**Petrol-powered, radio-controlled paramotor trike**

**Who and why**
- For experienced model pilots who already own a large radio-controlled paraglider wing and want long flights from grass.
- They do their own upkeep at the field.

**Must fit**
- The pilot's wing: 0.4 kg, rated for 7 kg all-up. Its two risers hang 550 mm apart and end in soft loops of 3 mm cord.
- Two brake lines: at least 100 mm of travel each, 20 N at the flare, 7 N held through a long turn.
- The pilot's 6 V radio gear.

**Targets**
- Static thrust: 45 N.
- At least 20 minutes at full throttle on one tank.
- Takes 3 g in a spiral, and a landing at 1.5 m/s of sink on the rear wheels.
- Goes into a car with its wheels on: at most 900 mm long, 750 mm wide, 650 mm high.
- Wing lines stay at least 35 mm from the blade tips while the wing lies behind the trike.
- The engine stops on radio command, on loss of signal or radio power, and by a switch on the trike.
- Propeller, wheels, riser attachments and servos can be changed with hand tools.

**Environment**
- Rough grass, damp, petrol and oil, steady engine vibration.

**Volume, price and maker**
- Twelve a year.
- Sells at about €1,800 without wing; material and bought parts at most €900.
- Made by a small kite-building workshop. It doesn't weld, and twelve a year will not pay for moulds.

**Design reasoning**

**What the air and the grass ask**

I expect the trike to weigh 5.0 kg dry. With 0.3 kg of fuel and a tenth in reserve, 5.8 kg hangs from the wing. At 3 g that is 5.8 × 9.81 × 3 / 2 = 85 N on each riser. At the wing's limit, with 6.6 kg hanging, it would be 97 N.

For landing I allow 200 N on each rear wheel. A 7 kg craft sinking at 1.5 m/s brings 7.9 J, so tyres and frame must give 2 × 7.9 / 400 = 39 mm. That settles the wheels. A 100 mm tyre on my 49 mm hub stands only 25 mm proud and would bottom. A bought 164 mm model-aircraft tyre stands 57 mm proud. It is clamped between two turned aluminium hub halves and runs on one bronze bush.

**Engine and propeller**

The price decides the engine. A model-aircraft petrol engine would take too much of €900, so I buy a 25 cc, 0.8 kW trimmer engine, which brings its own magneto. A stock muffler, carburettor and recoil starter fit it. It is heavier, and I accept that.

The propeller is 457 mm across with 152 mm pitch. At 8,000 rpm its tips run at 191 m/s, so the crank can drive it without a reduction, through an aluminium adapter on the flywheel. A 560 mm propeller would give more thrust, but its tips would pass only 40 mm above the ground; this one clears by about 89 mm. Raising the axis 50 mm to suit the larger one would break the height limit. An ordinary propeller would push backwards on this crank, so we rout our own from beech, pusher-handed, and balance it to 5 g mm, which is 3.5 N at full speed. A 12 mm spigot centres it, two 4 mm pins drive it and one M8 bolt clamps it. Two disc springs under the bolt keep the clamp load as the wood dries.

**A frame without welds**

Without welding or moulds, I join straight tubes with printed sockets. The tubes are 8 × 1 mm in 7075 aluminium, sawn and black anodised. About 8.2 m of it weighs half a kilogram. Carbon would save some 200 g, but it costs more and can split under the clamps that hold the engine.

There are 47 nylon tees in eight angles, sintered from powder, so another angle costs no tooling. Each has a sleeve for the tube that runs through and a blind socket for the tube that ends there; one spare socket holds the receiver's aerial. The frame goes together dry and is squared on a flat table. Epoxy is then injected through a port in each bore.

The rear wheels load the frame hardest. Wheel centre to upright foot is 95 mm, so 200 N makes up to 19 N m. In the axle tube alone, reamed to 6.1 mm for an axle, that is 570 MPa, above the alloy's yield of about 500. I therefore bond a heat-treated steel stub 79 mm into each end, past the upright's foot. Sharing the moment fully, the tube sees about 245 MPa and the steel about 530. But the stub ends only 6 mm past the foot, too little to count on that, so the tube's stress there has yet to be worked out. Four stout tees, at the feet of the uprights and the ends of the cross rod, pass the rest into the tower. I estimate 30 MPa in them and 300 MPa in the uprights, to be proved by drop tests.

**Hanging level**

The top bar stands 174 mm ahead of the rear axle, near the centre of mass by my estimate. An upright tower would need long struts to reach it. Leaning the tower 16° forward brings its apex 133 mm ahead. The riser sits 29 mm outside the outer arm, so the bar sees 85 × 29 = 2.5 N m, or 74 MPa (85 MPa at the wing's limit).

The engine leans with the tower, so the thrust line points 16° down at the nose. In flight this helps. Thrust acts 262 mm below the risers and swings the nose up. If level flight takes about 15 N and the mass hangs 300 mm down, the swing is about 15° and the thrust comes out nearly level. Full throttle swings the nose much further, about 50° at 45 N by the same sum, so it must be opened gently. The stronger engine that the thrust target asks for could reach 45 × (1.2 / 0.8)^(2/3) = 59 N, where hardly any balance is left. A slipped thumb could upset the craft, so the power board slows the throttle's opening, at a rate to be found by test, and stops it where the tied-down trike pulls 45 N on a spring balance. The steady 50° remains: before release the thrust line must move nearer the risers, and I still have to work out how far.

**Letting the engine shake**

Bolted rigidly, the single cylinder would shake the glued joints and the radio. Six neoprene mounts carry it: four on the two posts ahead of it, two on the cross rod. Each sits on a slit aluminium clamp, reamed to the tube. The flywheel runs 5 mm above the cross rod, so two printed snubbers catch the engine's lugs after 2.5 mm.

The throttle servo stands on the airframe, on a printed bridge. Its acetal link lies nearly level, square to the engine's up-and-down shake, and carries no ignition noise. The 0.4 N m servo can put 20 N on the link at its 20 mm horn.

**Brakes**

Each side has its own plywood plate with a like servo and lever, so the left brake mirrors the right one. With both servos on the right-hand plate, the left line would cross the trike. At full brake it would pass within a few millimetres of the hot muffler, and an eye bolt that led it clear would bring it within 2 to 3 mm of the engine's own lug. On its soft mounts the engine could reach the line there and chafe it through in flight. The large servo on the left costs 110 g more than a standard one. Both servos' leads meet in one plug near the middle. The left line crosses the exhaust about 140 mm from the muffler's mouth, so a hot run must show that it stands the heat.

Both lines pull at 88 mm. A pull of 20 N needs 1.76 N m, against a stall torque of 2.4 N m on each side. Holding 7 N takes 0.62 N m, against 0.8 that each servo holds for long. A quarter turn takes in 110 mm on either side.

**Lines, leads and fuel**

A 65 mm wide polypropylene hoop, cut flat and rolled hot, is meant to keep the wing's lines off the blades, but can't do it without the guard described below. A thin tube hoop would be lighter, but a line could slip off it into the propeller. A stretched silicone sleeve keeps each brake line taut when the wing is down.

Pack, receiver and fused power board ride in a printed box on a folded ABS tray, far ahead of the magneto. Leads run back along the right base rod, then up a post to the throttle servo and kill switch, and across to the brakes' plug. Ties keep them clear of the propeller's draught. Two hoses join the bought 0.4 litre tank to the carburettor.

**Building and mending**

The posts are threaded first with tank cradle, throttle bridge and clamps, then the rest of the frame is closed round them and glued. Hoop, hang eyes, wheels, servos and tank follow. The bare engine goes in from behind, and starter, muffler and carburettor are added in place. Radio and propeller come last. The engine comes out the same way in reverse. A bent frame tube has to be cut out, which is the cost of gluing.

**Check against the brief**

- Risers and 6 V supply: met; the eyes are 550 mm apart, and five 1.2 V cells give 6 V.
- Brake travel: met, 110 mm on each side against 100.
- Brake pull: to be tested. For the long hold of 7 N each servo has 0.8 / 0.088 = 9 N, which leaves 2 N for line friction and for the stretched sleeve, which the servo pulls against too. For the flare's 20 N each servo stalls at 2.4 / 0.088 = 27 N, but friction and sleeve could use up that reserve. If they do, stronger servos must go in.
- All-up mass: to be weighed. I estimate 5.0 kg dry, but a piece-by-piece sum comes nearer 5.7 kg, or 6.4 kg in the air. Both are under 7 kg. The second leaves 0.6 kg for the guard and the stronger engine's extra weight.
- Thrust: missed as it stands, and to be tested with the stronger engine. An ideal propeller of this size would make 64 N from 0.8 kW; I expect 35 to 45 N. Raising 35 N to 45 takes 0.8 × (45 / 35)^1.5 = 1.2 kW, and more to make up for what the guard costs, so a stronger trimmer engine must be chosen; its mass, price and fit have to be worked out.
- Endurance: to be tested. 300 g of fuel at about 0.48 kg/h gives 37 minutes with 0.8 kW. At 1.2 kW the engine burns about 0.72 kg/h, which leaves 25 minutes; the 20 minutes allow up to 1.2 × 25 / 20 = 1.5 kW.
- 3 g: met in the top bar by calculation, 85 MPa at the wing's limit against a yield of about 500; the whole frame is to be load tested.
- Landing: to be drop tested, once the sum at the stub's end is done; if the tube would yield there, the stub must be longer.
- Size: met as drawn, 809 × 654 × 572 mm against 900 × 750 × 650; the guard must stay within that too.
- Lines off the blades: missed as it stands, and to be tested once the guard is in. The hoop stands 42 mm off the tips at rest, but it is springy, and a line that slopes down behind it comes closer. It is open below and behind, so it does not guard fingers. A wire guard must close it ahead of, behind and below the blades, and keep the lines 35 mm off there too; its weight and its cost in thrust have to be worked out. The model that follows has neither the guard nor the stronger engine yet, and it cannot be released before both are in and the thrust line has been moved.
- Engine stop: an isolated kill switch earths the magneto on command or when signal or supply fails, and a push button does so by hand. To be tested with the trike tied down.
- Hand-tool service: met for propeller, wheels, hang eyes and servos. The tank lifts out only with the engine off, so no servo stands behind it. Each brake servo comes out forwards beside the tank: its inner edge is 91 mm from the middle, the tank's side 72 mm. The left one passes 14 mm below the tank's cap.
- Damp, petrol and oil: not shown. Petrol attacks ABS, so the tray needs a resistant sheet, and the radio box's open vents need a shield against wet.
- Price: not costed. The trimmer engine, aluminium tube and mould-free tees serve it, but all parts, guard included, must be priced against the €900.

design.py (build123d, millimetres) builds the pieces and their assembly, and ends with product, the parts list, where each made piece names the folder of its shop programs. Its other words: bodies: what moves as one, the first standing still; joins: how the copies of a body hold; joints: a tree, each at 0 in the pose drawn; loops: pins that close a linkage; rolls: how it runs on the floor; cables: drawn only; order: each copy with the way it comes from, and how far; show: about six seconds of the product at work; along: threaded on before the wire is fixed; yearly: how many are made in a year; spec: the ratings, loads, sizes and flows of such a product; drives: what moves each axis; balances: it walks, flies, swims or balances. Part 1 of 4:

FILE: design.py
"""Radio-controlled petrol paramotor trike. +x is its right side and +y its nose. The wing is a separate sewn article."""
from collections import defaultdict
from math import acos, asin, atan, atan2, ceil, copysign, cos, degrees, floor, hypot, pi, radians, sin, sqrt, tan

from build123d import *


# ---------------------------------------------------------------- sizes
# Wheels
TRACK, WHEELBASE = 600, 645
TYRE_D, TYRE_W, TYRE_BORE, TYRE_WALL, TYRE_GROOVES = 164, 54, 44, 3, (-17, -11, -4, 4, 11, 17)
AXLE_Z = TYRE_D / 2
HUB_D, HUB_BARREL_D, HUB_W, HUB_LIP = 49, 45, 20, 3  # one half
HUB_HOLLOW_D, HUB_HOLLOW, HUB_RECESS_D, HUB_RECESS, HUB_BORE = 41, 8, 12.6, 3, 8
SPOKES, SPOKE_W, POCKET_R, POCKET_FLOOR, POCKET_CORNER = 5, 2, (9, 21), 11, 2.2
HUB_SCREW_R, HUB_SCREW_HOLE = 15, 2.9
BUSH_PROUD, BUSH_COLLAR_D, BUSH_FLOAT, BUSH_LEAD, BUSH_PLAY = 1.2, 10, 0.1, 0.6, 0.03
AXLE_D, AXLE_PLAY, AXLE_CHAMFER, AXLE_FLAT, AXLE_FLAT_L = 6, 0.06, 0.4, 0.5, 5
STUB_L, STUB_COLLAR = 128, 2
COLLAR_L, WHEEL_COLLAR, AXLE_COLLAR, SET_SCREW_D = 6, (12, AXLE_D), (14, 8.1), 3  # outside, bore
WASHER_T = 1.6
NOSE_HALF, SPACER_BORE = 59, 6.05

TUBE_D, TUBE_WALL, THIN_TUBE_D = 8, 1, 6
SLEEVE_D, SLEEVE_BORE = 14, 8.4
SOCKET_D, SOCKET_BORE, SOCKET_DEPTH, LEAD_IN = 13, 8.4, 22, 0.5
STOUT_SLEEVE_D, STOUT_ROOT_D, STOUT_ENDS = 17, 16, (7.5, 13)  # the four tees that take a landing are thicker in sintered nylon
GLUE_PORT, GLUE_RING = 1.5, (2, 0.4)  # epoxy is injected through the port into the ring (width, depth) once the frame stands dry-fitted
END_BORE, END_CHAMFER = 6.1, 0.3  # a tube's end, reamed for a bonded plug

# Base: stations are distances ahead of the rear axle, or out from the centreline
BASE_X, BASE_TOE = 222, 15
BRACE_Y, DIAGONAL_Y, NOSE_CROSS_Y = 152, 495, 508
TIE_X, TIE_ANGLE = 5, 47
TRAY_RODS = ((320, 150), (425, 125))  # station, half length

# Tower: heights run up the leaning tower from the rear axle, "ahead" is square to it
LEAN, SPLAY, FOOT_X = 16, 23, 205
CROSS_U, BRACE_U, STRUT_U, STAY_U, DIAGONAL_U = 157, 186, 334, 349, 431
SHORT_X, POST_V, STAY_ANGLE = 28, 111, 47
APEX_FLOOR, APEX_SLEEVE = 14, 24
AERIAL_S, OUTER_S, INNER_S, STRUT_S = 186, 309, 402, 446  # along the long diagonal
BAR_Y, BAR_Z, BAR_HALF, OUTER_X, INNER_X = 174, 529, 264, 246, 151
EYE_X, EYE_L, EYE_HOLE, EYE_SLEEVE, EYE_SHOULDER, EYE_PLAY = 275, 19, 8, 11.5, 3, 0.2
PIN_D, PIN_L, PIN_COLLAR, PIN_JOURNAL_D, PIN_THREAD, PIN_CORE, EYE_SCREW_FLANGE = 6, 18, 1, 5, 10, (2.5, 13), 6.9
EAR_REACH, EAR_D, EAR_T, FAIRLEAD = 12, 11, 4, (5, 3, 7, 1)  # the eyelet's shank, bore, flange and its thickness

# Hoop
HOOP_R, HOOP_U, HOOP_T, HOOP_W, HOOP_V = 287, 200, 3, 65, -4
HOOP_TUCK, HOOP_LEG, HOOP_FOOT_X, HOOP_FOOT_L, HOOP_SCREW_UP = 10, 118, 243, 16, 11
FOOT_SCREW_V = (-11,)
STAY_SCREW_V, PAD_W, PAD_T, PAD_EDGE = (-16, -46), 18, 4, 7

# Clips, plywood plates, servos and levers
CLIP_WALL, CLIP_W, CLIP_REACH, CLIP_EAR, CLIP_NIP, M3_HOLE = 1.5, 8, 14, 3, 0.2, 3.4
STOP_RING = (8.6, 6.3, 4)  # outside, bore, length
PLATE_T, THIN_PLY = 4, 3
PLATE_OUTLINE = ((34, 151), (134, 151), (169, 70), (156, 52), (88, 52), (34, 74))
PLATE_CLIP_U, PLATE_CLIP_X, SHORT_CLIP_U = (146, 81), 80, 112
BIG_SERVO = dict(length=64, width=30, below=40.5, above=15, shaft=16, holes=(75, 18))
SERVO = dict(length=40.7, width=19.7, below=26, above=11, shaft=10, holes=(48, 10))  # standard servo
BIG_SERVO_AT, WINDOW_PLAY = (106, 102), 0.6
TAB_T, HORN_GAP, HORN_T, HORN_D, HORN_SCREW_R = 2.5, 4, 3, 24, 9
SERVO_SEAMS, SEAM = (6, 3), 0.4  # of the bottom cover, above the bottom; of the gear cover, below the tabs
BRAKE_LEVER, LEVER_ROOT, LEVER_TIP, LINE_HOLE, BRAKE_RANGE = 112, 30, 13, 3, 90
LINE_ARM = 88  # both lines leave at this radius
LOOM_OUT, LOOM_Y, LOOM_U, LOOM_BEARING = 10, 229, (80, 255), 67  # where the leads are tied to the right base rod and post
KILL_SWITCH, KILL_U, KILL_TIES = (14, 18, 36), 293, (-10, 10)  # on the right post
SWITCH_AT, SWITCH_HOLE, TIE_REACH, TIE_HOLE = (63, 36), 10.4, 10.5, 3.6
SWITCH_TIES = ((0, 30), (0, 62), (1, 40), (2, 22), (2, 74))  # edge, distance along it

# Engine
CRANK_V, CRANK_U, CRANK_ANGLE = 63, 216, 39
BORE, THROW, ROD_L, PISTON_H, PISTON_PIN = 34, 14, 54, 32, 16
CASE_R, CASE_FRONT, CHAMBER_R, CHAMBER_HALF, DECK, GASKET_T = 33, 30, 25, 14, 30, 0.5
FLANGE_R, FLANGE_Y, LUG_Y = 56, (-55, -45), -49
CYLINDER_BOLT, CASE_BOLT_R, CASE_BOLTS = 21, 28.5, (30, 150, 240, 300)
FIN_Z, FIN_PITCH, FINS, FIN_SIZE = 47, 6.4, 11, (64, 60, 1.8)
EXHAUST_X, MUFFLER_BOLT_Y, MUFFLER_BOLT_Z = -42, 21.5, 72
MUFFLER, MUFFLER_DIMPLE = (-90, -43, -33, 35, 31, 105), (15, 11, 1.2)  # the dimple's mouth, floor and depth
INTAKE_X, INTAKE_Z, CARB_X, CARB_BORE, CARB_BOLT = 32, 46, (54, 84), 10, 11
PLUG_Z = 103
FLYWHEEL_R, FLYWHEEL_Y, FLYWHEEL_BOSS, FAN_BLADES, AIR_GAP, MAGNET_ANGLE = 50, (-73, -59), -75, 18, 0.3, 190
COIL_SCREWS = ((-27, 53), (27, 53))
TOP_LUG, FAN_LUG, LUG_D, LUG_L = (52, 30), (46, -44), 14, 12  # the engine's own lugs, which carried the fan cover; the lower two are tapped M4
WALL_RIB = ((36, 42), (37, 72))  # up each edge of the coil's wall: x and z
CRANK_NOSE = (33, 44)  # M8

# Engine mounting
ENGINE_PLATE_T, ENGINE_PLATE_HOLE = 4, 36
PLATE_BOLT_R, PLATE_BOLTS, M4_HOLE, M4_SINK = 26, (60, 120, 210, 330), 4.5, 9
MOUNT_Z, BOBBIN_D, BOBBIN_L = (-13, 5), 12, 10
CLAMP_D, CLAMP_W, CLAMP_T, CLAMP_SLIT, CLAMP_ROOT, CLAMP_BORE = 14, 10, 8, 1, 3.5, TUBE_D  # reamed H7, so that it grips before its slit is shut
SNUBBER_X, SNUBBER_GAP, SADDLE_T, SADDLE_W, SADDLE_ARC, SNUBBER_WEB = (52, 70), 2.5, 3.5, 8, (-125, 40), (56, 64)

# The bought recoil starter stands ahead of the posts, on four standoffs and a lengthened crank nose
STARTER_D, STARTER_T, STARTER_BORE, STARTER_FLOOR, STARTER_HOLES = 86, 24, 44, 4, (48, 54)
STANDOFF_L, STANDOFF_FLATS, STANDOFF_STUD, STANDOFF_THREAD = 30, 7, 6, 9
COUPLING_L, STUD_L, CUP_D, CUP_L, CUP_FLOOR = 24, 20, 30, 19, 8

# Throttle, in the engine's frame. The servo stands on the airframe; its link lies level, square to the engine's shake
SPINDLE_X, THROTTLE_SERVO_AT, THROTTLE_ARM, THROTTLE_RANGE = 72, (118, 6), 20, 75
ARM_Y, LINK_T, LINK_W, LINK_HOLE, LINK_PLAY = -21, 2, 7, 3, 0.3
LINK_BUSH, LINK_FLANGE = (2.95, 2.1, 2.6), (5.5, 0.8)  # outside, bore, length; outside, thickness
SERVO_GROMMET, SERVO_EYELET, SERVO_PILOT = (6, 4.2, 1.25), (3, 2.3, 0.3), 1.7  # flange, waist, lip; outside, bore, flange's thickness
SEAT_HALF, SEAT_T, GIRDER = 29, 9, (9, 16)
BRACKET_U, BRACKET_SLEEVE, BRACKET_KNEE, BRACKET_ELBOW_X = 204, 20, (108, 3, -13), 66

# Propeller, 18 x 6 inch
PROP_D, PROP_PITCH, PROP_HUB_T, PROP_BORE, BLADE_SECTIONS = 457, 152, 16, 12, 24
PROP_UNBALANCE = 5  # gram millimetres at most: 3.5 N at 8000 rpm
HUB_ROWS = ((0, 42, 18, 0, 1), (9, 39, 17.6, 0, 1), (19, 29, 15.5, 6, 0.85), (30, 23, 12, 19, 0.45), (44, 24, 8.5, 25, 0.1))  # radius, width, thickness, twist, how full
BLADE_ROWS = ((62, 28, 6.7), (85, 32, 5.7), (115, 34, 5), (150, 32, 4.2), (190, 26, 3.4), (PROP_D / 2, 17, 2.6))  # radius, chord, thickness
ADAPTER_D, ADAPTER_L, ADAPTER_CHAMFER = 50, 49, 4
ADAPTER_PILOT, ADAPTER_RECESS, ADAPTER_THREAD, ADAPTER_CORE = 20, 14, 24, 6.8
ADAPTER_HOLE_R, ADAPTER_HOLE_D, ADAPTER_SEAT, M6_HOLE = 15.5, 11, 17, 6.6
ADAPTER_HOLES, SPIGOT_L, SPIGOT_PLAY = (90, 270, 150, 330), 12, 0.05
DRIVE_PIN_R, DRIVE_PIN_ANGLE, DRIVE_PIN_D, DRIVE_PIN_L, DRIVE_PIN_SEAT, DRIVE_PIN_PRESS, DRIVE_PIN_PLAY = 14, 35, 4, 20, 8, 0.02, 0.1  # off the bore's line of grain
WASHER_D, WASHER_TOP_D, WASHER_H, WASHER_RIM, WASHER_BORE = 26, 21, 5, 2.5, 8.5
WASHER_RECESS, DISC_SPRING, DISC_CONE, DISC_SPRINGS = (18.4, 2), (18, 8.2, 1), 0.1, 2  # the springs keep about 2.5 kN on the wood as it dries

# Tank, in the tower's frame
TANK, TANK_CORNER = (-72, 62, 34, POST_V - SLEEVE_D / 2, 125, 177), 12
CAP_AT, CAP_TILT, CAP_D, CAP_L, NECK_D, NECK_L = (-122, 82, 191), 24, 55, 22, 42, 66
CRADLE_T, CRADLE_LIP, CRADLE_X, CRADLE_BAR, CRADLE_WEB, CRADLE_U = 3.5, 3, (24, 41), 10, 3.5, (100, 124)
STRAP_X, STRAP, TANK_PAD = 28, (4.8, 1.2), (16, 40)

# Tray and radio box
TRAY_HALF, TRAY_Y, TRAY_T, TRAY_BEND_R, TRAY_RELIEF = 56, (304, 433), 3, 3, 3
TRAY_BACK, TRAY_RECLINE, TRAY_SEAM, TRAY_CORNER, TRAY_CLIP_X = 183, 24, 0.4, 3, 45
BATTEN, BATTEN_UP = 6, (16, 170)  # inside the corners
BACK_HOLE, BACK_HOLE_AT = 14, (32, 44)
TRAY_CHEEK = ((TRAY_Y[1], 28), (380, 28), (345, 75), (272, 161))  # station, height over the floor's underside
BOX_Y, BOX_W, BOX_L, BOX_H, BOX_WALL, LID_T = 358, 80, 80, 62, 2, 2.5
BOX_POST, BOX_POST_D, BOX_POST_BORE, BOX_PILOT, INSERT = (28, 43), 8, 9, 2.4, (4, 6)
DIVIDER_X, DIVIDER_H, CABLE_HOLE, CABLE_HOLE_AT, FOAM_T, FOAM_SQUEEZED = 16, 44, 12, (-10, 32), 3, 2
NOTCH_W, TONGUE_PLAY, BATTERY_PAD, VENT_Z, AERIAL_HOLE = 26, 0.3, (56, 10), 22, (30, 52)
PANEL_Z, PANEL = 48, {"switch": (-14, 6.3), "charge socket": (0, 8.3), "lamp": (12, 5.2)}  # in the box's front wall: x and hole
BOARD_SIZE, BOARD_CORNER, BOARD_AT, BOARD_HOLES, BOARD_STAND = (50, 68, 1.6), 3, (-11, 0), (21, 30), 10.5
BATTERY, RECEIVER, RECEIVER_Z = (15, 72, 52), (44, 14, 26), 46

# ---------------------------------------------------------------- worked out from the sizes
UP = (Align.CENTER, Align.CENTER, Align.MIN)
CUT = Mode.SUBTRACT
X, Y, Z = Vector(1, 0, 0), Vector(0, 1, 0), Vector(0, 0, 1)
SIDES = (-1, 1)


def sind(angle):
    return sin(radians(angle))


def cosd(angle):
    return cos(radians(angle))


def polar(radius, angle):
    return radius * cosd(angle), radius * sind(angle)


def spot(frame, *point):
    return (frame * Pos(*point)).position


def aim(origin, z_dir, x_dir=None):
    return Plane(origin, x_dir=x_dir, z_dir=z_dir).location


def flip(point, side):
    return Vector(side * point.X, point.Y, point.Z)


TOWER = Pos(0, 0, AXLE_Z) * Rot(-LEAN, 0, 0)
ENGINE = TOWER * Pos(0, CRANK_V, CRANK_U)
CRANK = ENGINE * Rot(0, -CRANK_ANGLE, 0)
AHEAD, ALOFT = Vector(0, cosd(LEAN), -sind(LEAN)), Vector(0, sind(LEAN), cosd(LEAN))


def on_axle(x):
    return Vector(x, 0, AXLE_Z)


def on_base(y):
    return Vector(BASE_X - y * tan(radians(BASE_TOE)), y, AXLE_Z)


def upright_x(u):
    return FOOT_X - u * tan(radians(SPLAY))


def on_upright(u):
    return spot(TOWER, upright_x(u), 0, u)


BASE_WAY = (on_base(1) - on_base(0)).normalized()
UPRIGHT_WAY = (on_upright(1) - on_upright(0)).normalized()
DIAGONAL_WAY = (on_upright(DIAGONAL_U) - on_base(DIAGONAL_Y)).normalized()
TIE_WAY = Vector(*polar(1, TIE_ANGLE))


def on_diagonal(s):
    return on_base(DIAGONAL_Y) + DIAGONAL_WAY * s


APEX_U = FOOT_X / tan(radians(SPLAY))
TIE_Y = (BASE_X - TIE_X) / (1 / tan(radians(TIE_ANGLE)) + tan(radians(BASE_TOE)))
SILL_Y = POST_V / cosd(LEAN)
POST_HEAD = on_diagonal((POST_V - DIAGONAL_Y * cosd(LEAN)) / DIAGONAL_WAY.dot(AHEAD))
POST_X = POST_HEAD.X

STAY_TILT = STAY_ANGLE - SPLAY
_along = upright_x(STAY_U) * sind(STAY_TILT) + (STAY_U - HOOP_U) * cosd(STAY_TILT)
STAY_REACH = sqrt(_along**2 + HOOP_R**2 - upright_x(STAY_U) ** 2 - (STAY_U - HOOP_U) ** 2) - _along
STAY_TOP = (upright_x(STAY_U) + STAY_REACH * sind(STAY_TILT), STAY_U + STAY_REACH * cosd(STAY_TILT))
STAY_BEARING = degrees(atan2(STAY_TOP[0], STAY_TOP[1] - HOOP_U))
STAY_FLOOR = 7
HOOP_KNEE = Vector(HOOP_R * cosd(HOOP_TUCK), 0, HOOP_U - HOOP_R * sind(HOOP_TUCK))
LEG_DOWN, LEG_OUT = Vector(-sind(HOOP_TUCK), 0, -cosd(HOOP_TUCK)), Vector(cosd(HOOP_TUCK), 0, -sind(HOOP_TUCK))
HOOP_SEATS = (  # on the hoop's inner face, right side: the point, the way out, and its screws
    (HOOP_KNEE + LEG_DOWN * (HOOP_LEG - HOOP_SCREW_UP), LEG_OUT, FOOT_SCREW_V),
    (Vector(STAY_TOP[0], 0, STAY_TOP[1]), Vector(sind(STAY_BEARING), 0, cosd(STAY_BEARING)), STAY_SCREW_V),
)

CLIP_BACK = TUBE_D / 2 + CLIP_WALL
THIN_CLIP_BACK = THIN_TUBE_D / 2 + CLIP_WALL
PLATE_CLIPS = (  # on the right side of the tower: the point on the tube, the way to the screw
    *((Vector(upright_x(u), 0, u), Vector(-cosd(SPLAY), 0, -sind(SPLAY))) for u in PLATE_CLIP_U),
    (Vector(PLATE_CLIP_X, 0, CROSS_U), -Z),
    (Vector(SHORT_X, 0, SHORT_CLIP_U), X),
)
PLATE_HOLES = [((at + way * CLIP_REACH).X, (at + way * CLIP_REACH).Z) for at, way in PLATE_CLIPS]

_corners = (on_upright(DIAGONAL_U), on_upright(STRUT_U), on_diagonal(STRUT_S))
SWITCH_PLANE = Plane(_corners[0], x_dir=-UPRIGHT_WAY, z_dir=(_corners[1] - _corners[0]).cross(_corners[2] - _corners[0]))
SWITCH_CORNERS = [Vector(p.X, p.Y) for p in map(SWITCH_PLANE.to_local_coords, _corners)]
SWITCH_EDGES = [(a, (b - a).normalized(), (b - a).length) for a, b in zip(SWITCH_CORNERS, SWITCH_CORNERS[1:] + SWITCH_CORNERS[:1])]

CLAMP_REACH = CRANK_U + FAN_LUG[1] - CROSS_U
MOUNTS = [(side * (POST_X + CLAMP_REACH), z) for side in SIDES for z in MOUNT_Z]
REAR_MOUNTS = [(side * FAN_LUG[0], FAN_LUG[1]) for side in SIDES]
STARTER_SCREWS = [(i * STARTER_HOLES[0] / 2, j * STARTER_HOLES[1] / 2) for i in SIDES for j in SIDES]
CUP_Y = CRANK_NOSE[0] + COUPLING_L
PLATE_FRONT = CASE_FRONT + ENGINE_PLATE_T
STARTER_Y = PLATE_FRONT + STANDOFF_L
CRANK_PIN = polar(THROW, CRANK_ANGLE)
ROD_TILT = degrees(asin(CRANK_PIN[0] / ROD_L))
WRIST_Z = CRANK_PIN[1] + ROD_L * cosd(ROD_TILT)

IDLE_ANGLE = 90 + THROTTLE_RANGE / 2  # the horn stands so far above +x, and the spindle's arm so far below
_out, _up = polar(THROTTLE_ARM, IDLE_ANGLE)
SPINDLE_PIN = (SPINDLE_X + _out, INTAKE_Z - _up)
HORN_PIN = (THROTTLE_SERVO_AT[0] + _out, THROTTLE_SERVO_AT[1] + _up)
LINK_L = hypot(SPINDLE_PIN[0] - HORN_PIN[0], SPINDLE_PIN[1] - HORN_PIN[1])
THROTTLE_TAB_Y = ARM_Y + HORN_T + HORN_GAP + SERVO["above"]
THROTTLE_CASE = aim((THROTTLE_SERVO_AT[0] - SERVO["shaft"], THROTTLE_TAB_Y, THROTTLE_SERVO_AT[1]), -Y, -Z)
GROMMET_STAND = SERVO_GROMMET[2] + SERVO_EYELET[2]

SPIGOT_D, ADAPTER_TOP = PROP_BORE - SPIGOT_PLAY, ADAPTER_L + SPIGOT_L
DRIVE_PINS = [polar(DRIVE_PIN_R, DRIVE_PIN_ANGLE + turn) for turn in (0, 180)]
PIN_HOLES, PIN_HOLE_DEPTH = [(x, -y) for x, y in DRIVE_PINS], DRIVE_PIN_L - DRIVE_PIN_SEAT + 1  # in the propeller
PIN_TOP = PIN_COLLAR + EYE_SHOULDER + 2 * EYE_PLAY
CRADLE_TOP = TANK[4] - FOAM_SQUEEZED

TRAY_ROD_Z = AXLE_Z - CLIP_BACK - THIN_CLIP_BACK
TRAY_Z = TRAY_ROD_Z + THIN_CLIP_BACK
TRAY_HOLES = [(side * TRAY_CLIP_X, y + way * CLIP_REACH) for (y, _), way in zip(TRAY_RODS, (1, -1)) for side in SIDES]
BOX_POSTS = [(i * BOX_POST[0], j * BOX_POST[1]) for i in SIDES for j in SIDES]
BOARD_SCREWS = [(i * BOARD_HOLES[0], j * BOARD_HOLES[1]) for i in SIDES for j in SIDES]
BOX = Pos(0, BOX_Y, TRAY_Z + TRAY_T)
BATTERY_X, BATTERY_Z = (DIVIDER_X + BOX_W / 2) / 2, BOX_H - FOAM_SQUEEZED - BATTERY[2]

WHEEL_STOP = HUB_W  # from a wheel's middle to the tube and the collar that keep it
STUB_END = TRACK / 2 + WHEEL_STOP + COLLAR_L + 1
NOSE_AXLE_L = 2 * (NOSE_HALF + COLLAR_L + 1)
FLAT_AT = COLLAR_L / 2 + 1
STUB_OUT = STUB_END - TRACK / 2 + WHEEL_STOP
STUB_IN = STUB_L - STUB_OUT - STUB_COLLAR
BUSH_HALF, BUSH_SHOULDER = HUB_W - HUB_RECESS + BUSH_PROUD, HUB_HOLLOW - BUSH_FLOAT / 2


def sleeve_ends(angle):
    """How far a tee's sleeve runs behind and ahead of its socket's axis."""
    return ceil(SOCKET_D / 2 * sind(angle)), ceil((SLEEVE_D / 2 * cosd(angle) + SOCKET_D / 2) / sind(angle))


def socket_floor(angle):
    return ceil((SLEEVE_D / 2 + SOCKET_BORE / 2 * cosd(angle)) / sind(angle) - 1e-6)


# Each member of the frame's right half: at either end the point, the way of the tube that it meets, and its tee's angle
MEMBERS = {
    "Base rod": ((on_base(0), X, 75), (on_base(WHEELBASE), X, 75)),
    "Upright": ((on_upright(0), X, 67), (on_upright(APEX_U), None, APEX_FLOOR)),
    "Long diagonal": ((on_base(DIAGONAL_Y), BASE_WAY, 52), (on_upright(DIAGONAL_U), UPRIGHT_WAY, 58)),
    "Base diagonal": ((on_axle(TIE_X), X, TIE_ANGLE), (on_base(TIE_Y), BASE_WAY, 58)),
    "Brace": ((on_base(BRACE_Y), BASE_WAY, 67), (on_upright(BRACE_U), UPRIGHT_WAY, 43)),
    "Short upright": ((on_axle(SHORT_X), X, 90), (spot(TOWER, SHORT_X, 0, CROSS_U), X, 90)),
    "Post": ((Vector(POST_X, SILL_Y, AXLE_Z), X, 90), (POST_HEAD, DIAGONAL_WAY, 58)),
    "Strut": ((on_diagonal(STRUT_S), DIAGONAL_WAY, 55), (on_upright(STRUT_U), UPRIGHT_WAY, 67)),
    "Outer arm": ((on_diagonal(OUTER_S), DIAGONAL_WAY, 47), (Vector(OUTER_X, BAR_Y, BAR_Z), X, 52)),
    "Inner arm": ((on_diagonal(INNER_S), DIAGONAL_WAY, 47), (Vector(INNER_X, BAR_Y, BAR_Z), X, 55)),
    "Stay": ((on_upright(STAY_U), UPRIGHT_WAY, STAY_ANGLE), (spot(TOWER, STAY_TOP[0], 0, STAY_TOP[1]), None, STAY_FLOOR)),
}
CROSS_MEMBERS = {
    name: ((flip(at, -1), flip(way, -1), angle), (at, way, angle))
    for name, at, way, angle in (
        ("Cross rod", on_upright(CROSS_U), UPRIGHT_WAY, 90 - SPLAY),
        ("Sill", on_axle(TIE_X) + TIE_WAY * (SILL_Y / sind(TIE_ANGLE)), TIE_WAY, TIE_ANGLE),
        ("Nose cross rod", on_base(NOSE_CROSS_Y), BASE_WAY, 90 - BASE_TOE),
    )
}


def floors(ends):
    return [angle if way is None else socket_floor(angle) for _, way, angle in ends]


TUBES = {name: (TUBE_D, floor((ends[1][0] - ends[0][0]).length - sum(floors(ends)) - 0.2)) for name, ends in {**MEMBERS, **CROSS_MEMBERS}.items()}
TUBES.update({
    "Rear axle": (TUBE_D, TRACK - 2 * (WHEEL_STOP + STUB_COLLAR)),
    "Top bar": (TUBE_D, 2 * BAR_HALF),
    "Nose spacer": (TUBE_D, NOSE_HALF - WHEEL_STOP),
    "Rear tray rod": (THIN_TUBE_D, 2 * TRAY_RODS[0][1]),
    "Front tray rod": (THIN_TUBE_D, 2 * TRAY_RODS[1][1]),
})
REAMED = {"Rear axle": STUB_IN + 2, "Top bar": PIN_L + 2}  # how deep at both ends
STOUT = {"Upright": (True, False), "Cross rod": (True, True)}  # which ends have a stout tee


# ---------------------------------------------------------------- features that many pieces use
def section(*points, plane=Plane.XZ):
    with BuildSketch(plane) as sketch:
        Polygon(*points, align=None)
    return sketch.sketch


def boss(d, start, end, mode=Mode.ADD):
    """A round boss, or with CUT a hole, from one point to another."""
    way = Vector(end) - Vector(start)
    with Locations(aim(start, way)):
        Cylinder(d / 2, way.length, align=UP, mode=mode)


def boss_y(d, y0, y1, at=(0, 0), mode=Mode.ADD):
    boss(d, (at[0], y0, at[1]), (at[0], y1, at[1]), mode)


def boss_z(d, z0, z1, at=(0, 0), mode=Mode.ADD):
    boss(d, (*at, z0), (*at, z1), mode)


def block(x0, x1, y0, y1, z0, z1, r=0, about=None, mode=Mode.ADD):
    """A block between six faces; r rounds the edges along one axis, or all of them."""
    with BuildPart(mode=Mode.PRIVATE) as part:
        with Locations((x0, y0, z0)):
            Box(x1 - x0, y1 - y0, z1 - z0, align=Align.MIN)
        if r:
            fillet(part.edges().filter_by(about) if about else part.edges(), r)
    add(part.part, mode=mode)


def glue_ring(middle):
    """The corners of the ring groove in a bore's section, as (along, radius)."""
    (width, depth), r = GLUE_RING, SOCKET_BORE / 2
    return [(middle + width / 2 + depth, r), (middle + width / 2, r + depth), (middle - width / 2, r + depth), (middle - width / 2 - depth, r)]


def socket(origin, way, start, bottom, root_d=SOCKET_D):
    """A blind socket for a frame tube, with a lead-in at its mouth and a glue port toward +y."""
    plane, mouth, middle, r = Plane(origin, x_dir=Y, z_dir=way), bottom + SOCKET_DEPTH, bottom + SOCKET_DEPTH / 2, SOCKET_BORE / 2
    root = [(root_d / 2, start)] + [(root_d / 2, bottom + 4)] * (root_d > SOCKET_D)
    wall = section((0, start), *root, (SOCKET_D / 2, mouth - LEAD_IN), (SOCKET_D / 2 - LEAD_IN, mouth), (r + LEAD_IN, mouth), (r, mouth - LEAD_IN),
                   *(corner[::-1] for corner in glue_ring(middle)), (r, bottom), (0, bottom))
    revolve(plane * wall, Axis(origin, way))
    boss(GLUE_PORT, plane.from_local_coords((0, 0, middle)), plane.from_local_coords((root_d / 2, 0, middle)), CUT)


def sleeve_bore(x0, x1, at=(0, 0, 0), way=X, port=Y):
    """The bore of a sleeve that is bonded on a frame tube, with its lead-ins and its glue port."""
    r, middle, plane = SLEEVE_BORE / 2, (x0 + x1) / 2, Plane(at, x_dir=way, z_dir=port)
    bore = section((x0, 0), (x1, 0), (x1, r + LEAD_IN), (x1 - LEAD_IN, r), *glue_ring(middle), (x0 + LEAD_IN, r), (x0, r + LEAD_IN), plane=Plane.XY)
    revolve(plane * bore, Axis(at, way), mode=CUT)
    boss(GLUE_PORT, plane.from_local_coords((middle, 0, 0)), plane.from_local_coords((middle, 0, STOUT_SLEEVE_D / 2 + 1)), CUT)


def mirrored(right):
    with BuildPart() as part:
        add(right)
        mirror(about=Plane.YZ, mode=Mode.REPLACE)
    return part.part


def across(y):
    """The plane at y whose own x and y are the piece's x and z; it extrudes aft."""
    return Plane.XZ.offset(-y)


# ---------------------------------------------------------------- frame
def tube(name, bore=None):
    d, length = TUBES[name]
    with BuildPart() as part:
        with BuildSketch():
            Circle(d / 2)
            Circle(bore / 2 if bore else d / 2 - TUBE_WALL, mode=CUT)
        extrude(amount=length)
        for end in (Plane.XY, Plane((0, 0, length), z_dir=-Z)) if name in REAMED else ():
            r = END_BORE / 2
            revolve(end * section((0, 0), (r + END_CHAMFER, 0), (r, END_CHAMFER), (r, REAMED[name]), (0, REAMED[name])), Axis.Z, mode=CUT)
    return part.part


def make_base_rod():
    return tube("Base rod")


def make_upright():
    return tube("Upright")


def make_long_diagonal():
    return tube("Long diagonal")


def make_base_diagonal():
    return tube("Base diagonal")


def make_brace():
    return tube("Brace")


def make_short_upright():
    return tube("Short upright")


def make_post():
    return tube("Post")


def make_strut():
    return tube("Strut")


def make_outer_arm():
    return tube("Outer arm")


def make_inner_arm():
    return tube("Inner arm")


def make_stay():
    return tube("Stay")


def make_cross_rod():
    return tube("Cross rod")


def make_sill():
    return tube("Sill")


def make_nose_cross_rod():
    return tube("Nose cross rod")


def make_rear_axle():
    return tube("Rear axle")


def make_top_bar():
    return tube("Top bar")


def make_nose_spacer():
    return tube("Nose spacer", SPACER_BORE)


def make_rear_tray_rod():
    return tube("Rear tray rod")


def make_front_tray_rod():
    return tube("Front tray rod")


def tee(angle, sleeve_d=SLEEVE_D, root_d=SOCKET_D, ends=None):
    """A sleeve along x, and a socket that leans over it at this angle."""
    (behind, ahead), way, bottom = ends or sleeve_ends(angle), Vector(cosd(angle), 0, sind(angle)), socket_floor(angle)
    with BuildPart() as part:
        boss(sleeve_d, (-behind, 0, 0), (ahead, 0, 0))
        socket((0, 0, 0), way, 1, bottom, root_d)
        boss(SOCKET_BORE, way * bottom, way * (bottom + 3), CUT)
        sleeve_bore(-behind, ahead)
    return part.part


def make_tee_43():
    return tee(43)


def make_tee_47():
    return tee(47)


def make_tee_52():
    return tee(52)


def make_tee_55():
    return tee(55)


def make_tee_58():
    return tee(58)


def make_tee_67():
    return tee(67)


def make_tee_75():
    return tee(75)


def make_tee_90():
    return tee(90)


def make_stout_tee():
    """Takes a rear wheel's overhang into the tower: at the uprights' feet and the cross rod's ends."""
    return tee(90 - SPLAY, STOUT_SLEEVE_D, STOUT_ROOT_D, STOUT_ENDS)


def make_apex():
    # Joins the tops of the uprights, and stays the middle of the top bar
    bar, half = spot(TOWER.inverse(), 0, BAR_Y, BAR_Z) - Z * APEX_U, APEX_SLEEVE / 2
    with BuildPart() as part:
        with Locations((0, 0, -7)):
            Cylinder(11, SLEEVE_D, rotation=(90, 0, 0))
        boss(SOCKET_D, (0, 0, -6), bar)
        boss(SLEEVE_D, bar - X * half, bar + X * half)
        sleeve_bore(-half, half, bar)
        for side in SIDES:
            socket((0, 0, 0), (side * sind(SPLAY), 0, -cosd(SPLAY)), 7, APEX_FLOOR)
        for side in SIDES:
            way = Vector(side * sind(SPLAY), 0, -cosd(SPLAY))
            boss(SOCKET_BORE, way * APEX_FLOOR, way * (APEX_FLOOR + SOCKET_DEPTH), CUT)
    return part.part


def make_hang_eye():
    """Turns on the end of the top bar; the riser's loop goes through its cross sleeve, and the brake line through its ear."""
    eye, shoulder = EYE_X - BAR_HALF, PIN_COLLAR + EYE_PLAY
    with BuildPart() as part:
        boss(SOCKET_D, (-EYE_SLEEVE, 0, 0), (eye, 0, 0))
        boss_z(SLEEVE_D, -EYE_L / 2, EYE_L / 2, (eye, 0))
        fillet(part.edges().group_by(Axis.Z)[0] + part.edges().group_by(Axis.Z)[-1], 1)
        with BuildSketch():
            SlotCenterPoint((eye, -EAR_REACH / 2), (eye, -EAR_REACH), EAR_D)
        extrude(amount=EAR_T / 2, both=True)
        boss_z(FAIRLEAD[0] + 0.2, -EAR_T, EAR_T, (eye, -EAR_REACH), CUT)
        boss_z(EYE_HOLE, -EYE_L / 2, EYE_L / 2, (eye, 0), CUT)
        boss(SLEEVE_BORE, (-EYE_SLEEVE, 0, 0), (shoulder, 0, 0), CUT)
        boss(PIN_JOURNAL_D + 2 * EYE_PLAY, (0, 0, 0), (eye, 0, 0), CUT)
        boss(EYE_SCREW_FLANGE + 0.6, (shoulder + EYE_SHOULDER, 0, 0), (eye + SLEEVE_D, 0, 0), CUT)  # way in for the screw
    return part.part


def make_eye_pin():
    """Bonded into the top bar up to its collar at z = 0. The eye goes on when that has cured, and a screw on the journal's end keeps it."""
    r, journal, (core, depth) = PIN_D / 2, PIN_JOURNAL_D / 2, PIN_CORE
    with BuildPart() as part:
        revolve(section(
            (0, -PIN_L), (r - LEAD_IN, -PIN_L), (r, LEAD_IN - PIN_L), (r, 0), (TUBE_D / 2, 0), (TUBE_D / 2, PIN_COLLAR), (journal, PIN_COLLAR),
            (journal, PIN_TOP - END_CHAMFER), (journal - END_CHAMFER, PIN_TOP), (0, PIN_TOP)), Axis.Z)
        boss_z(core, PIN_TOP - depth, PIN_TOP, mode=CUT)
        boss_z(3, PIN_TOP - PIN_THREAD, PIN_TOP, mode=CUT)
    return part.part


def make_fairlead():
    """A polished eyelet; its flange bears on z = 0."""
    shank, bore, flange, lip = FAIRLEAD
    with BuildPart() as part:
        boss_z(shank, -EAR_T, 0)
        boss_z(flange, 0, lip)
        Hole(bore / 2)
        fillet(part.edges().filter_by(GeomType.CIRCLE).group_by(SortBy.RADIUS)[0], 0.8)
    return part.part


# ---------------------------------------------------------------- hoop
def make_hoop():
    """One strip, rolled hot; it stands about the rear axle in the tower's frame."""
    def edge(grow):
        knee = HOOP_KNEE + LEG_OUT * grow
        foot = knee + LEG_DOWN * HOOP_LEG
        return (foot.X, foot.Z), (knee.X, knee.Z), (0, HOOP_U + HOOP_R + grow), (-knee.X, knee.Z), (-foot.X, foot.Z)

    with BuildPart() as part:
        with BuildSketch(across(HOOP_V)):
            with BuildLine():
                inner, outer = edge(0), edge(HOOP_T)
                ThreePointArc(*inner[1:4])
                ThreePointArc(*outer[1:4])
                Polyline(inner[1], inner[0], outer[0], outer[1])
                Polyline(inner[3], inner[4], outer[4], outer[3])
            make_face()
        extrude(amount=HOOP_W)
        for at, out, screws in HOOP_SEATS:
            for side in SIDES:
                for v in screws:
                    boss(M3_HOLE, flip(at - out, side) + Y * v, flip(at + out * 2 * HOOP_T, side) + Y * v, CUT)
    return part.part


def hoop_pad(at, out, screws):
    """The pad that the hoop is screwed to, which reaches aft from the tower."""
    with BuildSketch(Plane(at, x_dir=Y, z_dir=out)) as sketch:
        with Locations((screws[-1] / 2, 0)):
            RectangleRounded(2 * PAD_EDGE - screws[-1], PAD_W, 4)
        with Locations([(v, 0) for v in screws]):
            Circle(M3_HOLE / 2, mode=CUT)
    return sketch.sketch


def make_right_hoop_foot():
    at, out = HOOP_SEATS[0][0] - X * HOOP_FOOT_X, HOOP_SEATS[0][1]
    with BuildPart() as part:
        boss(SLEEVE_D, (-HOOP_FOOT_L / 2, 0, 0), (HOOP_FOOT_L / 2, 0, 0))
        boss(SOCKET_D - 2, (-1, 0, 0), at - out * PAD_T - LEG_DOWN * 2)
        split(bisect_by=Plane(at - out * 0.5, z_dir=out), keep=Keep.BOTTOM)
        extrude(hoop_pad(at, out, FOOT_SCREW_V), amount=PAD_T, dir=-out)
        sleeve_bore(-HOOP_FOOT_L / 2, HOOP_FOOT_L / 2)
    return part.part


def make_left_hoop_foot():
    return mirrored(make_right_hoop_foot())


def make_right_stay_head():
    # Carries the hoop on top of a stay
    out = HOOP_SEATS[1][1]
    with BuildPart() as part:
        extrude(hoop_pad(Vector(), out, STAY_SCREW_V), amount=PAD_T, dir=-out)
        boss_y(2 * HOOP_R, -HOOP_W, HOOP_W, (-STAY_TOP[0], HOOP_U - STAY_TOP[1]), Mode.INTERSECT)
        socket((0, 0, 0), (-sind(STAY_TILT), 0, -cosd(STAY_TILT)), 2, STAY_FLOOR)
    return part.part


def make_left_stay_head():
    return mirrored(make_right_stay_head())


# ---------------------------------------------------------------- wheels
def make_tyre():
    """A closed air chamber with a ribbed tread; the hub halves grip its bead."""
    def chamber(wall):
        bore, bead, lip = TYRE_BORE / 2 + wall, HUB_W - HUB_LIP - wall, HUB_D / 2 + 1 + wall / 2
        crown, half = TYRE_D / 2 - wall, TYRE_W / 2 - wall
        waist = crown - half
        with BuildSketch(Plane.XZ) as sketch:
            with BuildLine():
                Polyline((lip, bead), (bore, bead), (bore, -bead), (lip, -bead))
                for side in SIDES:
                    TangentArc((waist, side * half), (lip, side * bead), tangent=(-1, 0))
                ThreePointArc((waist, half), (crown, 0), (waist, -half))
            make_face()
            if not wall:
                with Locations([(waist + sqrt(half**2 - z**2), z) for z in TYRE_GROOVES]):
                    Circle(1, mode=CUT)
        return sketch.sketch

    with BuildPart() as part:
        revolve(chamber(0), Axis.Z)
        revolve(chamber(TYRE_WALL), Axis.Z, mode=CUT)
        boss_z(4, 0, TYRE_W, (0, 34), CUT)
    return part.part


def make_tyre_valve():
    with BuildPart() as part:
        boss_z(4, 16, 23.5, (0, 34))
        boss_z(1.5, 22, 23.5, (0, 34), CUT)
    return part.part


def hub_pocket():
    """One of the five pockets between the spokes, about +x."""
    apex = SPOKE_W / 2 / sind(180 / SPOKES)
    far = polar(2 * POCKET_R[1], 180 / SPOKES)
    with BuildSketch() as sketch:
        Polygon((apex, 0), (apex + far[0], -far[1]), (apex + far[0], far[1]), align=None)
        Circle(POCKET_R[1], mode=Mode.INTERSECT)
        Circle(POCKET_R[0], mode=CUT)
        fillet(sketch.vertices().filter_by(lambda corner: abs(corner.Y) > 1), POCKET_CORNER)
    return sketch.sketch


def make_hub_half():
    lip, recess, bore = HUB_W - HUB_LIP, HUB_W - HUB_RECESS, HUB_BORE / 2
    with BuildPart() as part:
        revolve(section(
            (HUB_HOLLOW_D / 2, 0), (HUB_BARREL_D / 2 - LEAD_IN, 0), (HUB_BARREL_D / 2, LEAD_IN), (HUB_BARREL_D / 2, lip), (HUB_D / 2, lip),
            (HUB_D / 2, HUB_W - LEAD_IN), (HUB_D / 2 - LEAD_IN, HUB_W), (HUB_RECESS_D / 2, HUB_W), (HUB_RECESS_D / 2, recess),
            (bore, recess), (bore, HUB_HOLLOW), (HUB_HOLLOW_D / 2, HUB_HOLLOW)), Axis.Z)
        with BuildSketch(Plane.XY.offset(POCKET_FLOOR)):
            with PolarLocations(0, SPOKES):
                add(hub_pocket())
        extrude(amount=HUB_W, mode=CUT)
        with PolarLocations(HUB_SCREW_R, SPOKES):
            Hole(HUB_SCREW_HOLE / 2)
    return part.part


def make_wheel_bush():
    """One bush through the whole wheel: it pilots both hub halves, which shut its collar in between them."""
    r, bore, collar = (HUB_BORE - BUSH_PLAY) / 2, AXLE_D / 2, BUSH_COLLAR_D / 2
    half = [(collar, BUSH_SHOULDER), (r, BUSH_SHOULDER), (r, BUSH_HALF - BUSH_LEAD), (r - BUSH_LEAD / 2, BUSH_HALF), (bore, BUSH_HALF)]
    with BuildPart() as part:
        revolve(section(*half, *[(x, -z) for x, z in half[::-1]]), Axis.Z)
    return part.part


def axle(length, flats, collar_at=None):
    """Ground bar along x, with chamfered ends and a flat on top for each collar's set screw."""
    r = (AXLE_D - AXLE_PLAY) / 2
    with BuildPart() as part:
        with BuildSketch(Plane.YZ):
            Circle(r)
        extrude(amount=length)
        chamfer(part.edges().filter_by(GeomType.CIRCLE), AXLE_CHAMFER)
        if collar_at:
            boss(TUBE_D, (collar_at, 0, 0), (collar_at + STUB_COLLAR, 0, 0))
        with Locations([(x, 0, r - AXLE_FLAT) for x in flats]):
            Box(AXLE_FLAT_L, AXLE_D, AXLE_D, align=UP, mode=CUT)
    return part.part


def make_stub_axle():
    """Its collar stops on the end of the rear axle."""
    return axle(STUB_L, [FLAT_AT], STUB_OUT)


def make_nose_axle():
    return axle(NOSE_AXLE_L, [FLAT_AT, NOSE_AXLE_L - FLAT_AT])


def collar(outside, bore):
    with BuildPart() as part:
        Cylinder(outside / 2, COLLAR_L)
        chamfer(part.edges().filter_by(GeomType.CIRCLE), LEAD_IN)
        Hole(bore / 2)
        boss(SET_SCREW_D, (0, 0, 0), (outside, 0, 0), CUT)
    return part.part


def make_wheel_collar():
    return collar(*WHEEL_COLLAR)


def make_axle_collar():
    return collar(*AXLE_COLLAR)


# ---------------------------------------------------------------- plywood, servos and levers
def servo_holes(servo, at=(0, 0)):
    return [(at[0] + i * servo["holes"][1] / 2, at[1] + j * servo["holes"][0] / 2) for i in SIDES for j in SIDES]


def make_servo_plate():
    """One shape for both sides; the left one is turned over."""
    with BuildPart() as part:
        with BuildSketch() as outline:
            Polygon(*PLATE_OUTLINE[::-1], align=None)
            fillet(outline.vertices(), 5)
            with Locations(BIG_SERVO_AT):
                Rectangle(BIG_SERVO["width"] + WINDOW_PLAY, BIG_SERVO["length"] + WINDOW_PLAY, mode=CUT)
        extrude(amount=PLATE_T)
        with Locations(PLATE_HOLES):
            Hole(M3_HOLE / 2)
        with Locations(servo_holes(BIG_SERVO, BIG_SERVO_AT)):
            Hole(M3_HOLE / 2)
    return part.part


def make_switch_plate():
    """Fills the triangle of upright, strut and long diagonal, and is notched for their tees."""
    tees = ((15, 39), (34, 36), (15, 35))
    with BuildPart() as part:
        with BuildSketch():
            Polygon(*SWITCH_CORNERS, align=None)
            for (start, way, length), (first, last) in zip(SWITCH_EDGES, tees):
                for s0, s1, width in ((0, length, TUBE_D + 0.1), (0, first, SLEEVE_D + 1), (length - last, length, SLEEVE_D + 1)):
                    with Locations(start + way * (s0 + s1) / 2):
                        Rectangle(s1 - s0, width, rotation=degrees(atan2(way.Y, way.X)), mode=CUT)
        extrude(amount=THIN_PLY)
        with Locations(SWITCH_AT):
            Hole(SWITCH_HOLE / 2)
        with Locations([SWITCH_EDGES[k][0] + SWITCH_EDGES[k][1] * s + Z.cross(SWITCH_EDGES[k][1]) * TIE_REACH for k, s in SWITCH_TIES]):
            Hole(TIE_HOLE / 2)
    return part.part


def make_brake_lever():
    """The line goes through the inner hole and is made off at the tip."""
    length, root, tip = BRAKE_LEVER, LEVER_ROOT / 2, LEVER_TIP / 2
    lean = 90 - degrees(asin((root - tip) / length))
    (x0, y0), (x1, y1) = polar(root, lean), polar(tip, lean)
    with BuildPart() as part:
        with BuildSketch():
            with BuildLine():
                ThreePointArc((x0, y0), (-root, 0), (x0, -y0))
                ThreePointArc((length + x1, y1), (length + tip, 0), (length + x1, -y1))
                for side in SIDES:
                    Line((x0, side * y0), (length + x1, side * y1))
            make_face()
        extrude(amount=THIN_PLY)
        Hole(3.5)
        with PolarLocations(HORN_SCREW_R, 2):
            Hole(1.45)
        with Locations((LINE_ARM, 0), (length, 0)):
            Hole(LINE_HOLE / 2)
    return part.part


def servo_case(servo, hole=M3_HOLE):
    """The tabs bear on z = 0; the output is toward +z, and the lead leaves the -y end near the bottom."""
    w, l, top, bottom = servo["width"] / 2, servo["length"] / 2, servo["above"], -servo["below"]
    with BuildPart() as part:
        block(-w, w, -l, l, bottom, top, 1.5, Axis.Z)
        chamfer(part.edges().group_by(Axis.Z)[0], 0.8)
        with BuildSketch(*(Plane.XY.offset(z) for z in (bottom + SERVO_SEAMS[0], -SERVO_SEAMS[1]))):
            Rectangle(2 * w + 1, 2 * l + 1)
            RectangleRounded(2 * (w - SEAM), 2 * (l - SEAM), 1.5 - SEAM, mode=CUT)
        extrude(amount=SEAM, mode=CUT)
        block(-w + 0.5, w - 0.5, -servo["holes"][0] / 2 - 3.5, servo["holes"][0] / 2 + 3.5, 0, TAB_T, 1.5, Axis.Z)
        boss_z(1.4 * w, top, top + 2, (0, servo["shaft"]))
        boss_z(6.06, top - 6, top + 2, (0, servo["shaft"]), CUT)
        for at in servo_holes(servo):
            boss_z(hole, 0, TAB_T, at, CUT)
        for i in SIDES:
            for j in SIDES:
                boss_z(4, bottom, bottom + 1.5, (i * (w - 3), j * (l - 3)), CUT)
    return part.part


def case_screws(servo):
    return [(i * (servo["width"] / 2 - 3), j * (servo["length"] / 2 - 3), 1.5 - servo["below"]) for i in SIDES for j in SIDES]


def make_big_servo():
    return servo_case(BIG_SERVO)


def make_throttle_servo():
    return servo_case(SERVO, SERVO_GROMMET[1])


def make_servo_grommet():
    """Sits in a tab, whose underside is z = 0."""
    flange, waist, lip = SERVO_GROMMET
    with BuildPart() as part:
        boss_z(flange, -lip, 0)
        boss_z(waist, 0, TAB_T)
        boss_z(flange, TAB_T, TAB_T + lip)
        Hole(SERVO_EYELET[0] / 2)
    return part.part


def make_servo_eyelet():
    """The screw bears on it, so that the grommet stays soft."""
    outside, bore, _ = SERVO_EYELET
    with BuildPart() as part:
        boss_z(SERVO_GROMMET[0] - 1, -GROMMET_STAND, -SERVO_GROMMET[2])
        boss_z(outside, -GROMMET_STAND, TAB_T + SERVO_GROMMET[2])
        Hole(bore / 2)
    return part.part


def make_servo_screw_head():
    with BuildPart() as part:
        boss_z(3.8, -1.4, 0)
        with PolarLocations(0, 2, angular_range=180):
            with Locations((0, 0, -1.4)):
                Box(2.4, 0.5, 1, mode=CUT)
    return part.part


def make_servo_output():
    """Output shaft with its round horn; z = 0 is the case's top."""
    with BuildPart() as part:
        boss_z(6, -5.9, HORN_GAP)
        boss_z(9, 2.2, HORN_GAP)
        boss_z(HORN_D, HORN_GAP, HORN_GAP + HORN_T)
        boss_z(5.5, HORN_GAP + HORN_T, HORN_GAP + HORN_T + 2)
        with PolarLocations(HORN_SCREW_R, 2):
            Hole(1.25)
    return part.part


def make_throttle_horn():
    with BuildPart() as part:
        boss_z(6, -5.9, HORN_GAP)
        boss_z(9, 2.2, HORN_GAP + HORN_T)
        with BuildSketch(Plane.XY.offset(HORN_GAP)):
            SlotCenterPoint((THROTTLE_ARM / 2, 0), (THROTTLE_ARM, 0), 6)
        extrude(amount=HORN_T)
        with Locations((THROTTLE_ARM, 0)):
            Hole(1)
    return part.part

def make_throttle_link():
    with BuildPart() as part:
        with BuildSketch():
            SlotCenterPoint((LINK_L / 2, 0), (LINK_L, 0), LINK_W)
        extrude(amount=LINK_T)
        with Locations((0, 0), (LINK_L, 0)):
            Hole(LINK_HOLE / 2)
    return part.part


def make_link_bush():
    """The screw clamps it; the link turns on it, under its flange."""
    (outside, bore, length), (flange, lip) = LINK_BUSH, LINK_FLANGE
    with BuildPart() as part:
        boss_z(outside, 0, length)
        boss_z(flange, length, length + lip)
        Hole(bore / 2)
    return part.part


def make_throttle_bracket():
    """Bridges from the right upright to the right post, in the engine's frame. The servo's seat is open on top and leaves the case's lead end free."""
    x, z, face = THROTTLE_CASE.position.X, THROTTLE_SERVO_AT[1], THROTTLE_TAB_Y + GROMMET_STAND
    width, depth = GIRDER
    upright, up = Vector(upright_x(BRACKET_U), -CRANK_V, BRACKET_U - CRANK_U), Vector(-sind(SPLAY), 0, cosd(SPLAY))
    post, post_half = Vector(POST_X, POST_V - CRANK_V, MOUNT_Z[0] - CLAMP_W / 2 - 1 - depth / 2), depth / 2 + 0.5
    knee, elbow = Vector(BRACKET_KNEE), Vector(BRACKET_ELBOW_X, post.Y, post.Z)
    window = SERVO["length"] / 2 + WINDOW_PLAY
    with BuildPart() as part:
        block(x - SEAT_HALF, x + SEAT_HALF, face, face + SEAT_T, knee.Z - depth / 2, z + SERVO["width"] / 2, 2, Axis.Y)
        for start, end, tilt in ((upright, knee, up), (knee, elbow, Z), (elbow, post, Z)):
            with BuildSketch(Plane(start, x_dir=tilt.cross(end - start), z_dir=end - start)):
                RectangleRounded(width, depth - 1, 2)
            extrude(amount=(end - start).length)
        boss(width + 3, elbow - Z * post_half, elbow + Z * post_half)
        boss(SLEEVE_D, post - Z * post_half, post + Z * post_half)
        boss(SLEEVE_D, upright - up * BRACKET_SLEEVE / 2, upright + up * BRACKET_SLEEVE / 2)
        sleeve_bore(-post_half, post_half, post, Z)
        sleeve_bore(-BRACKET_SLEEVE / 2, BRACKET_SLEEVE / 2, upright, up, -Y)
        block(x - window, x + window, face - 2 * SEAT_T, face + 3 * SEAT_T, z - SERVO["width"] / 2 - WINDOW_PLAY, z + SERVO["width"], mode=CUT)
        for at in servo_holes(SERVO):
            boss(SERVO_PILOT, spot(THROTTLE_CASE, *at, 0), spot(THROTTLE_CASE, *at, -GROMMET_STAND - SEAT_T), CUT)
    return part.part


def p_clip(d, nip=0):
    """A nylon P-clip round a tube along z; its flat back faces +y and its ears point along +x."""
    back = d / 2 + CLIP_WALL  # the strap's two ears are drawn as one, as their screw closes them
    with BuildPart() as part:
        with BuildSketch():
            Circle(back)
            with Locations((0, back - CLIP_EAR)):
                Rectangle(CLIP_REACH + CLIP_W / 2, CLIP_EAR, align=Align.MIN)
            Circle((d - nip) / 2, mode=CUT)
        extrude(amount=CLIP_W / 2, both=True)
        fillet(part.edges().filter_by(Axis.Y).group_by(Axis.X)[-1], CLIP_W / 2 - 0.5)
        boss_y(M3_HOLE, back - CLIP_EAR, back, (CLIP_REACH, 0), CUT)
    return part.part


def make_clip():
    return p_clip(TUBE_D, CLIP_NIP)


def make_thin_clip():
    return p_clip(THIN_TUBE_D)


def make_stop_ring():
    """Bonded on a tray rod beside a clip, which then cannot creep along it."""
    return ring(*STOP_RING)


def cable_tie(reach, half):
    """A tie round a frame tube along z and round what lies beside it, out to reach."""
    def loop(grow):
        r = TUBE_D / 2 + grow
        with BuildSketch() as sketch:
            Circle(r)
            Polygon((0, -r), (4, -max(r, half + grow)), (reach + grow, -half - grow), (reach + grow, half + grow), (4, max(r, half + grow)), (0, r), align=None)
        return sketch.sketch

    with BuildPart() as part:
        extrude(loop(0.8), amount=1.25, both=True)
        block(-2, 2, TUBE_D / 2 + 0.4, TUBE_D / 2 + 3.6, -2, 2)
        extrude(loop(0), amount=2, both=True, mode=CUT)
    return part.part


def make_plate_tie():
    return cable_tie(TIE_REACH - 0.4, THIN_PLY / 2)


def make_plug_tie():
    return cable_tie(TUBE_D / 2 + 8, 3)


def make_loom_tie():
    return cable_tie(LOOM_OUT + 4.5, 4.5)


def make_kill_tie():
    return cable_tie(TUBE_D / 2 + KILL_SWITCH[0], KILL_SWITCH[1] / 2)


def make_kill_switch():
    """Potted, beside a frame tube along z: the radio's lead enters below, and the magneto's two leave on top."""
    t, w, h = KILL_SWITCH
    with BuildPart() as part:
        block(TUBE_D / 2, TUBE_D / 2 + t, -w / 2, w / 2, -h / 2, h / 2, 1, Axis.Y)
    return part.part


def make_servo_plug():
    """A mated pair of keyed, latching plugs, two rows of three pins."""
    with BuildPart() as part:
        block(TUBE_D / 2, TUBE_D / 2 + 8, -3, 3, -13, 13)
    return part.part


def make_stop_switch():
    """Earths the coil's primary. The panel's outer face is z = 0; the button is outside."""
    # The sprung button is in one with the body
    with BuildPart() as part:
        boss_z(15, 0, 2)
        boss_z(9, 2, 8)
        fillet(part.edges().group_by(Axis.Z)[-1], 2)
        boss_z(10, -11, 0)
        boss_z(6, -13, -11)
        for y in (-2, 2):
            block(-2, 2, y - 0.4, y + 0.4, -17, -13)
    return part.part


# ---------------------------------------------------------------- engine: a bought trimmer engine, stripped of its covers
def case_half(side):
    """The crank chamber, main bearing and seal of one half; side is -1 aft and 1 forward."""
    end = CASE_FRONT if side > 0 else FLANGE_Y[1] - 3
    near, far = sorted((0, side * 27))
    with BuildPart(mode=Mode.PRIVATE) as part:
        boss_y(2 * CASE_R, 0, end)
        block(-CASE_R, CASE_R, -34, 34, DECK, CASE_R + 1, mode=CUT)
        boss_y(2 * CASE_R - 8, side * (CHAMBER_HALF + 3), end, mode=CUT)
        boss_y(35, 0, side * CASE_FRONT)
        block(-27, 27, near, far, 19, DECK)
        for angle in CASE_BOLTS:
            boss_y(8.6, 0, side * 26, polar(CASE_BOLT_R, angle))
        for angle in PLATE_BOLTS if side > 0 else ():
            boss_y(10, 0, end, polar(PLATE_BOLT_R, angle))
            boss_y(4, end - 14, end, polar(PLATE_BOLT_R, angle), CUT)
        boss_y(2 * CHAMBER_R, 0, side * CHAMBER_HALF, mode=CUT)
        boss_y(28, 0, side * (CHAMBER_HALF + 8), mode=CUT)
        boss_y(22, 0, side * CASE_FRONT, mode=CUT)
        boss_z(BORE + 1, 20, DECK, mode=CUT)
        block(-6, 6, -22, 22, 20, DECK, mode=CUT)
        for angle in CASE_BOLTS:
            boss_y(4, 0, side * 26, polar(CASE_BOLT_R, angle), CUT)
            if side > 0:
                boss_y(7.2, 22, end, polar(CASE_BOLT_R, angle), CUT)
        for x in SIDES:
            boss_z(5, DECK - 10, DECK, (x * CYLINDER_BOLT, side * CYLINDER_BOLT), CUT)
    return part.part


def make_front_crankcase():
    return case_half(1)


def make_rear_crankcase():
    """With what is left of the fan housing: a round flange, the coil's wall, and four lugs."""
    aft, fore = FLANGE_Y
    with BuildPart() as part:
        with BuildSketch(across(fore)) as wall:
            Circle(FLANGE_R)
            with Locations((0, 58)):
                RectangleRounded(76, 76, 16)
            with Locations([(side * TOP_LUG[0], TOP_LUG[1]) for side in SIDES]):
                Circle(LUG_D / 2)
            fillet(wall.vertices().filter_by(lambda corner: 20 < corner.Y < 44 and abs(corner.X) > 37), 4)
        extrude(amount=fore - aft)
        with BuildSketch(across(fore - 3)):
            Circle(FLANGE_R - 2.5)
            with Locations((0, 58)):
                RectangleRounded(71, 71, 13.5)
        extrude(amount=fore - aft, mode=CUT)
        block(-24, 24, fore - 3, fore, 60, 86, 6, Axis.Y, CUT)
        boss_y(2 * CASE_R - 8, aft, fore, mode=CUT)
        add(case_half(-1))
        for side in SIDES:
            block(*sorted(side * x for x in WALL_RIB[0]), aft + 1, fore - 1, *WALL_RIB[1], 1, Axis.Y)
            boss_y(12, aft, fore + 4, (side * TOP_LUG[0], TOP_LUG[1]))
            boss_y(5, aft, fore + 4, (side * TOP_LUG[0], TOP_LUG[1]), CUT)
        for at in REAR_MOUNTS:
            for width, fore_y, thickness, root in ((LUG_D, fore, fore - LUG_Y, 0.8), (4, LUG_Y + LUG_L - 2, LUG_L - 4, 0.55)):  # the lug's ear, and its rib
                with BuildSketch(across(fore_y)):
                    SlotCenterPoint([v * (1 + root) / 2 for v in at], at, width)
                extrude(amount=thickness)
            boss_y(LUG_D, LUG_Y, LUG_Y + LUG_L, at)
            boss_y(BOBBIN_D + 2, aft, LUG_Y, at, CUT)
            boss_y(4, LUG_Y, LUG_Y + LUG_L, at, CUT)
        for at in COIL_SCREWS:
            boss_y(10, FLYWHEEL_Y[1] - 2, fore, at)
            boss_y(4, FLYWHEEL_Y[1] - 2, fore - 2, at, CUT)
    return part.part
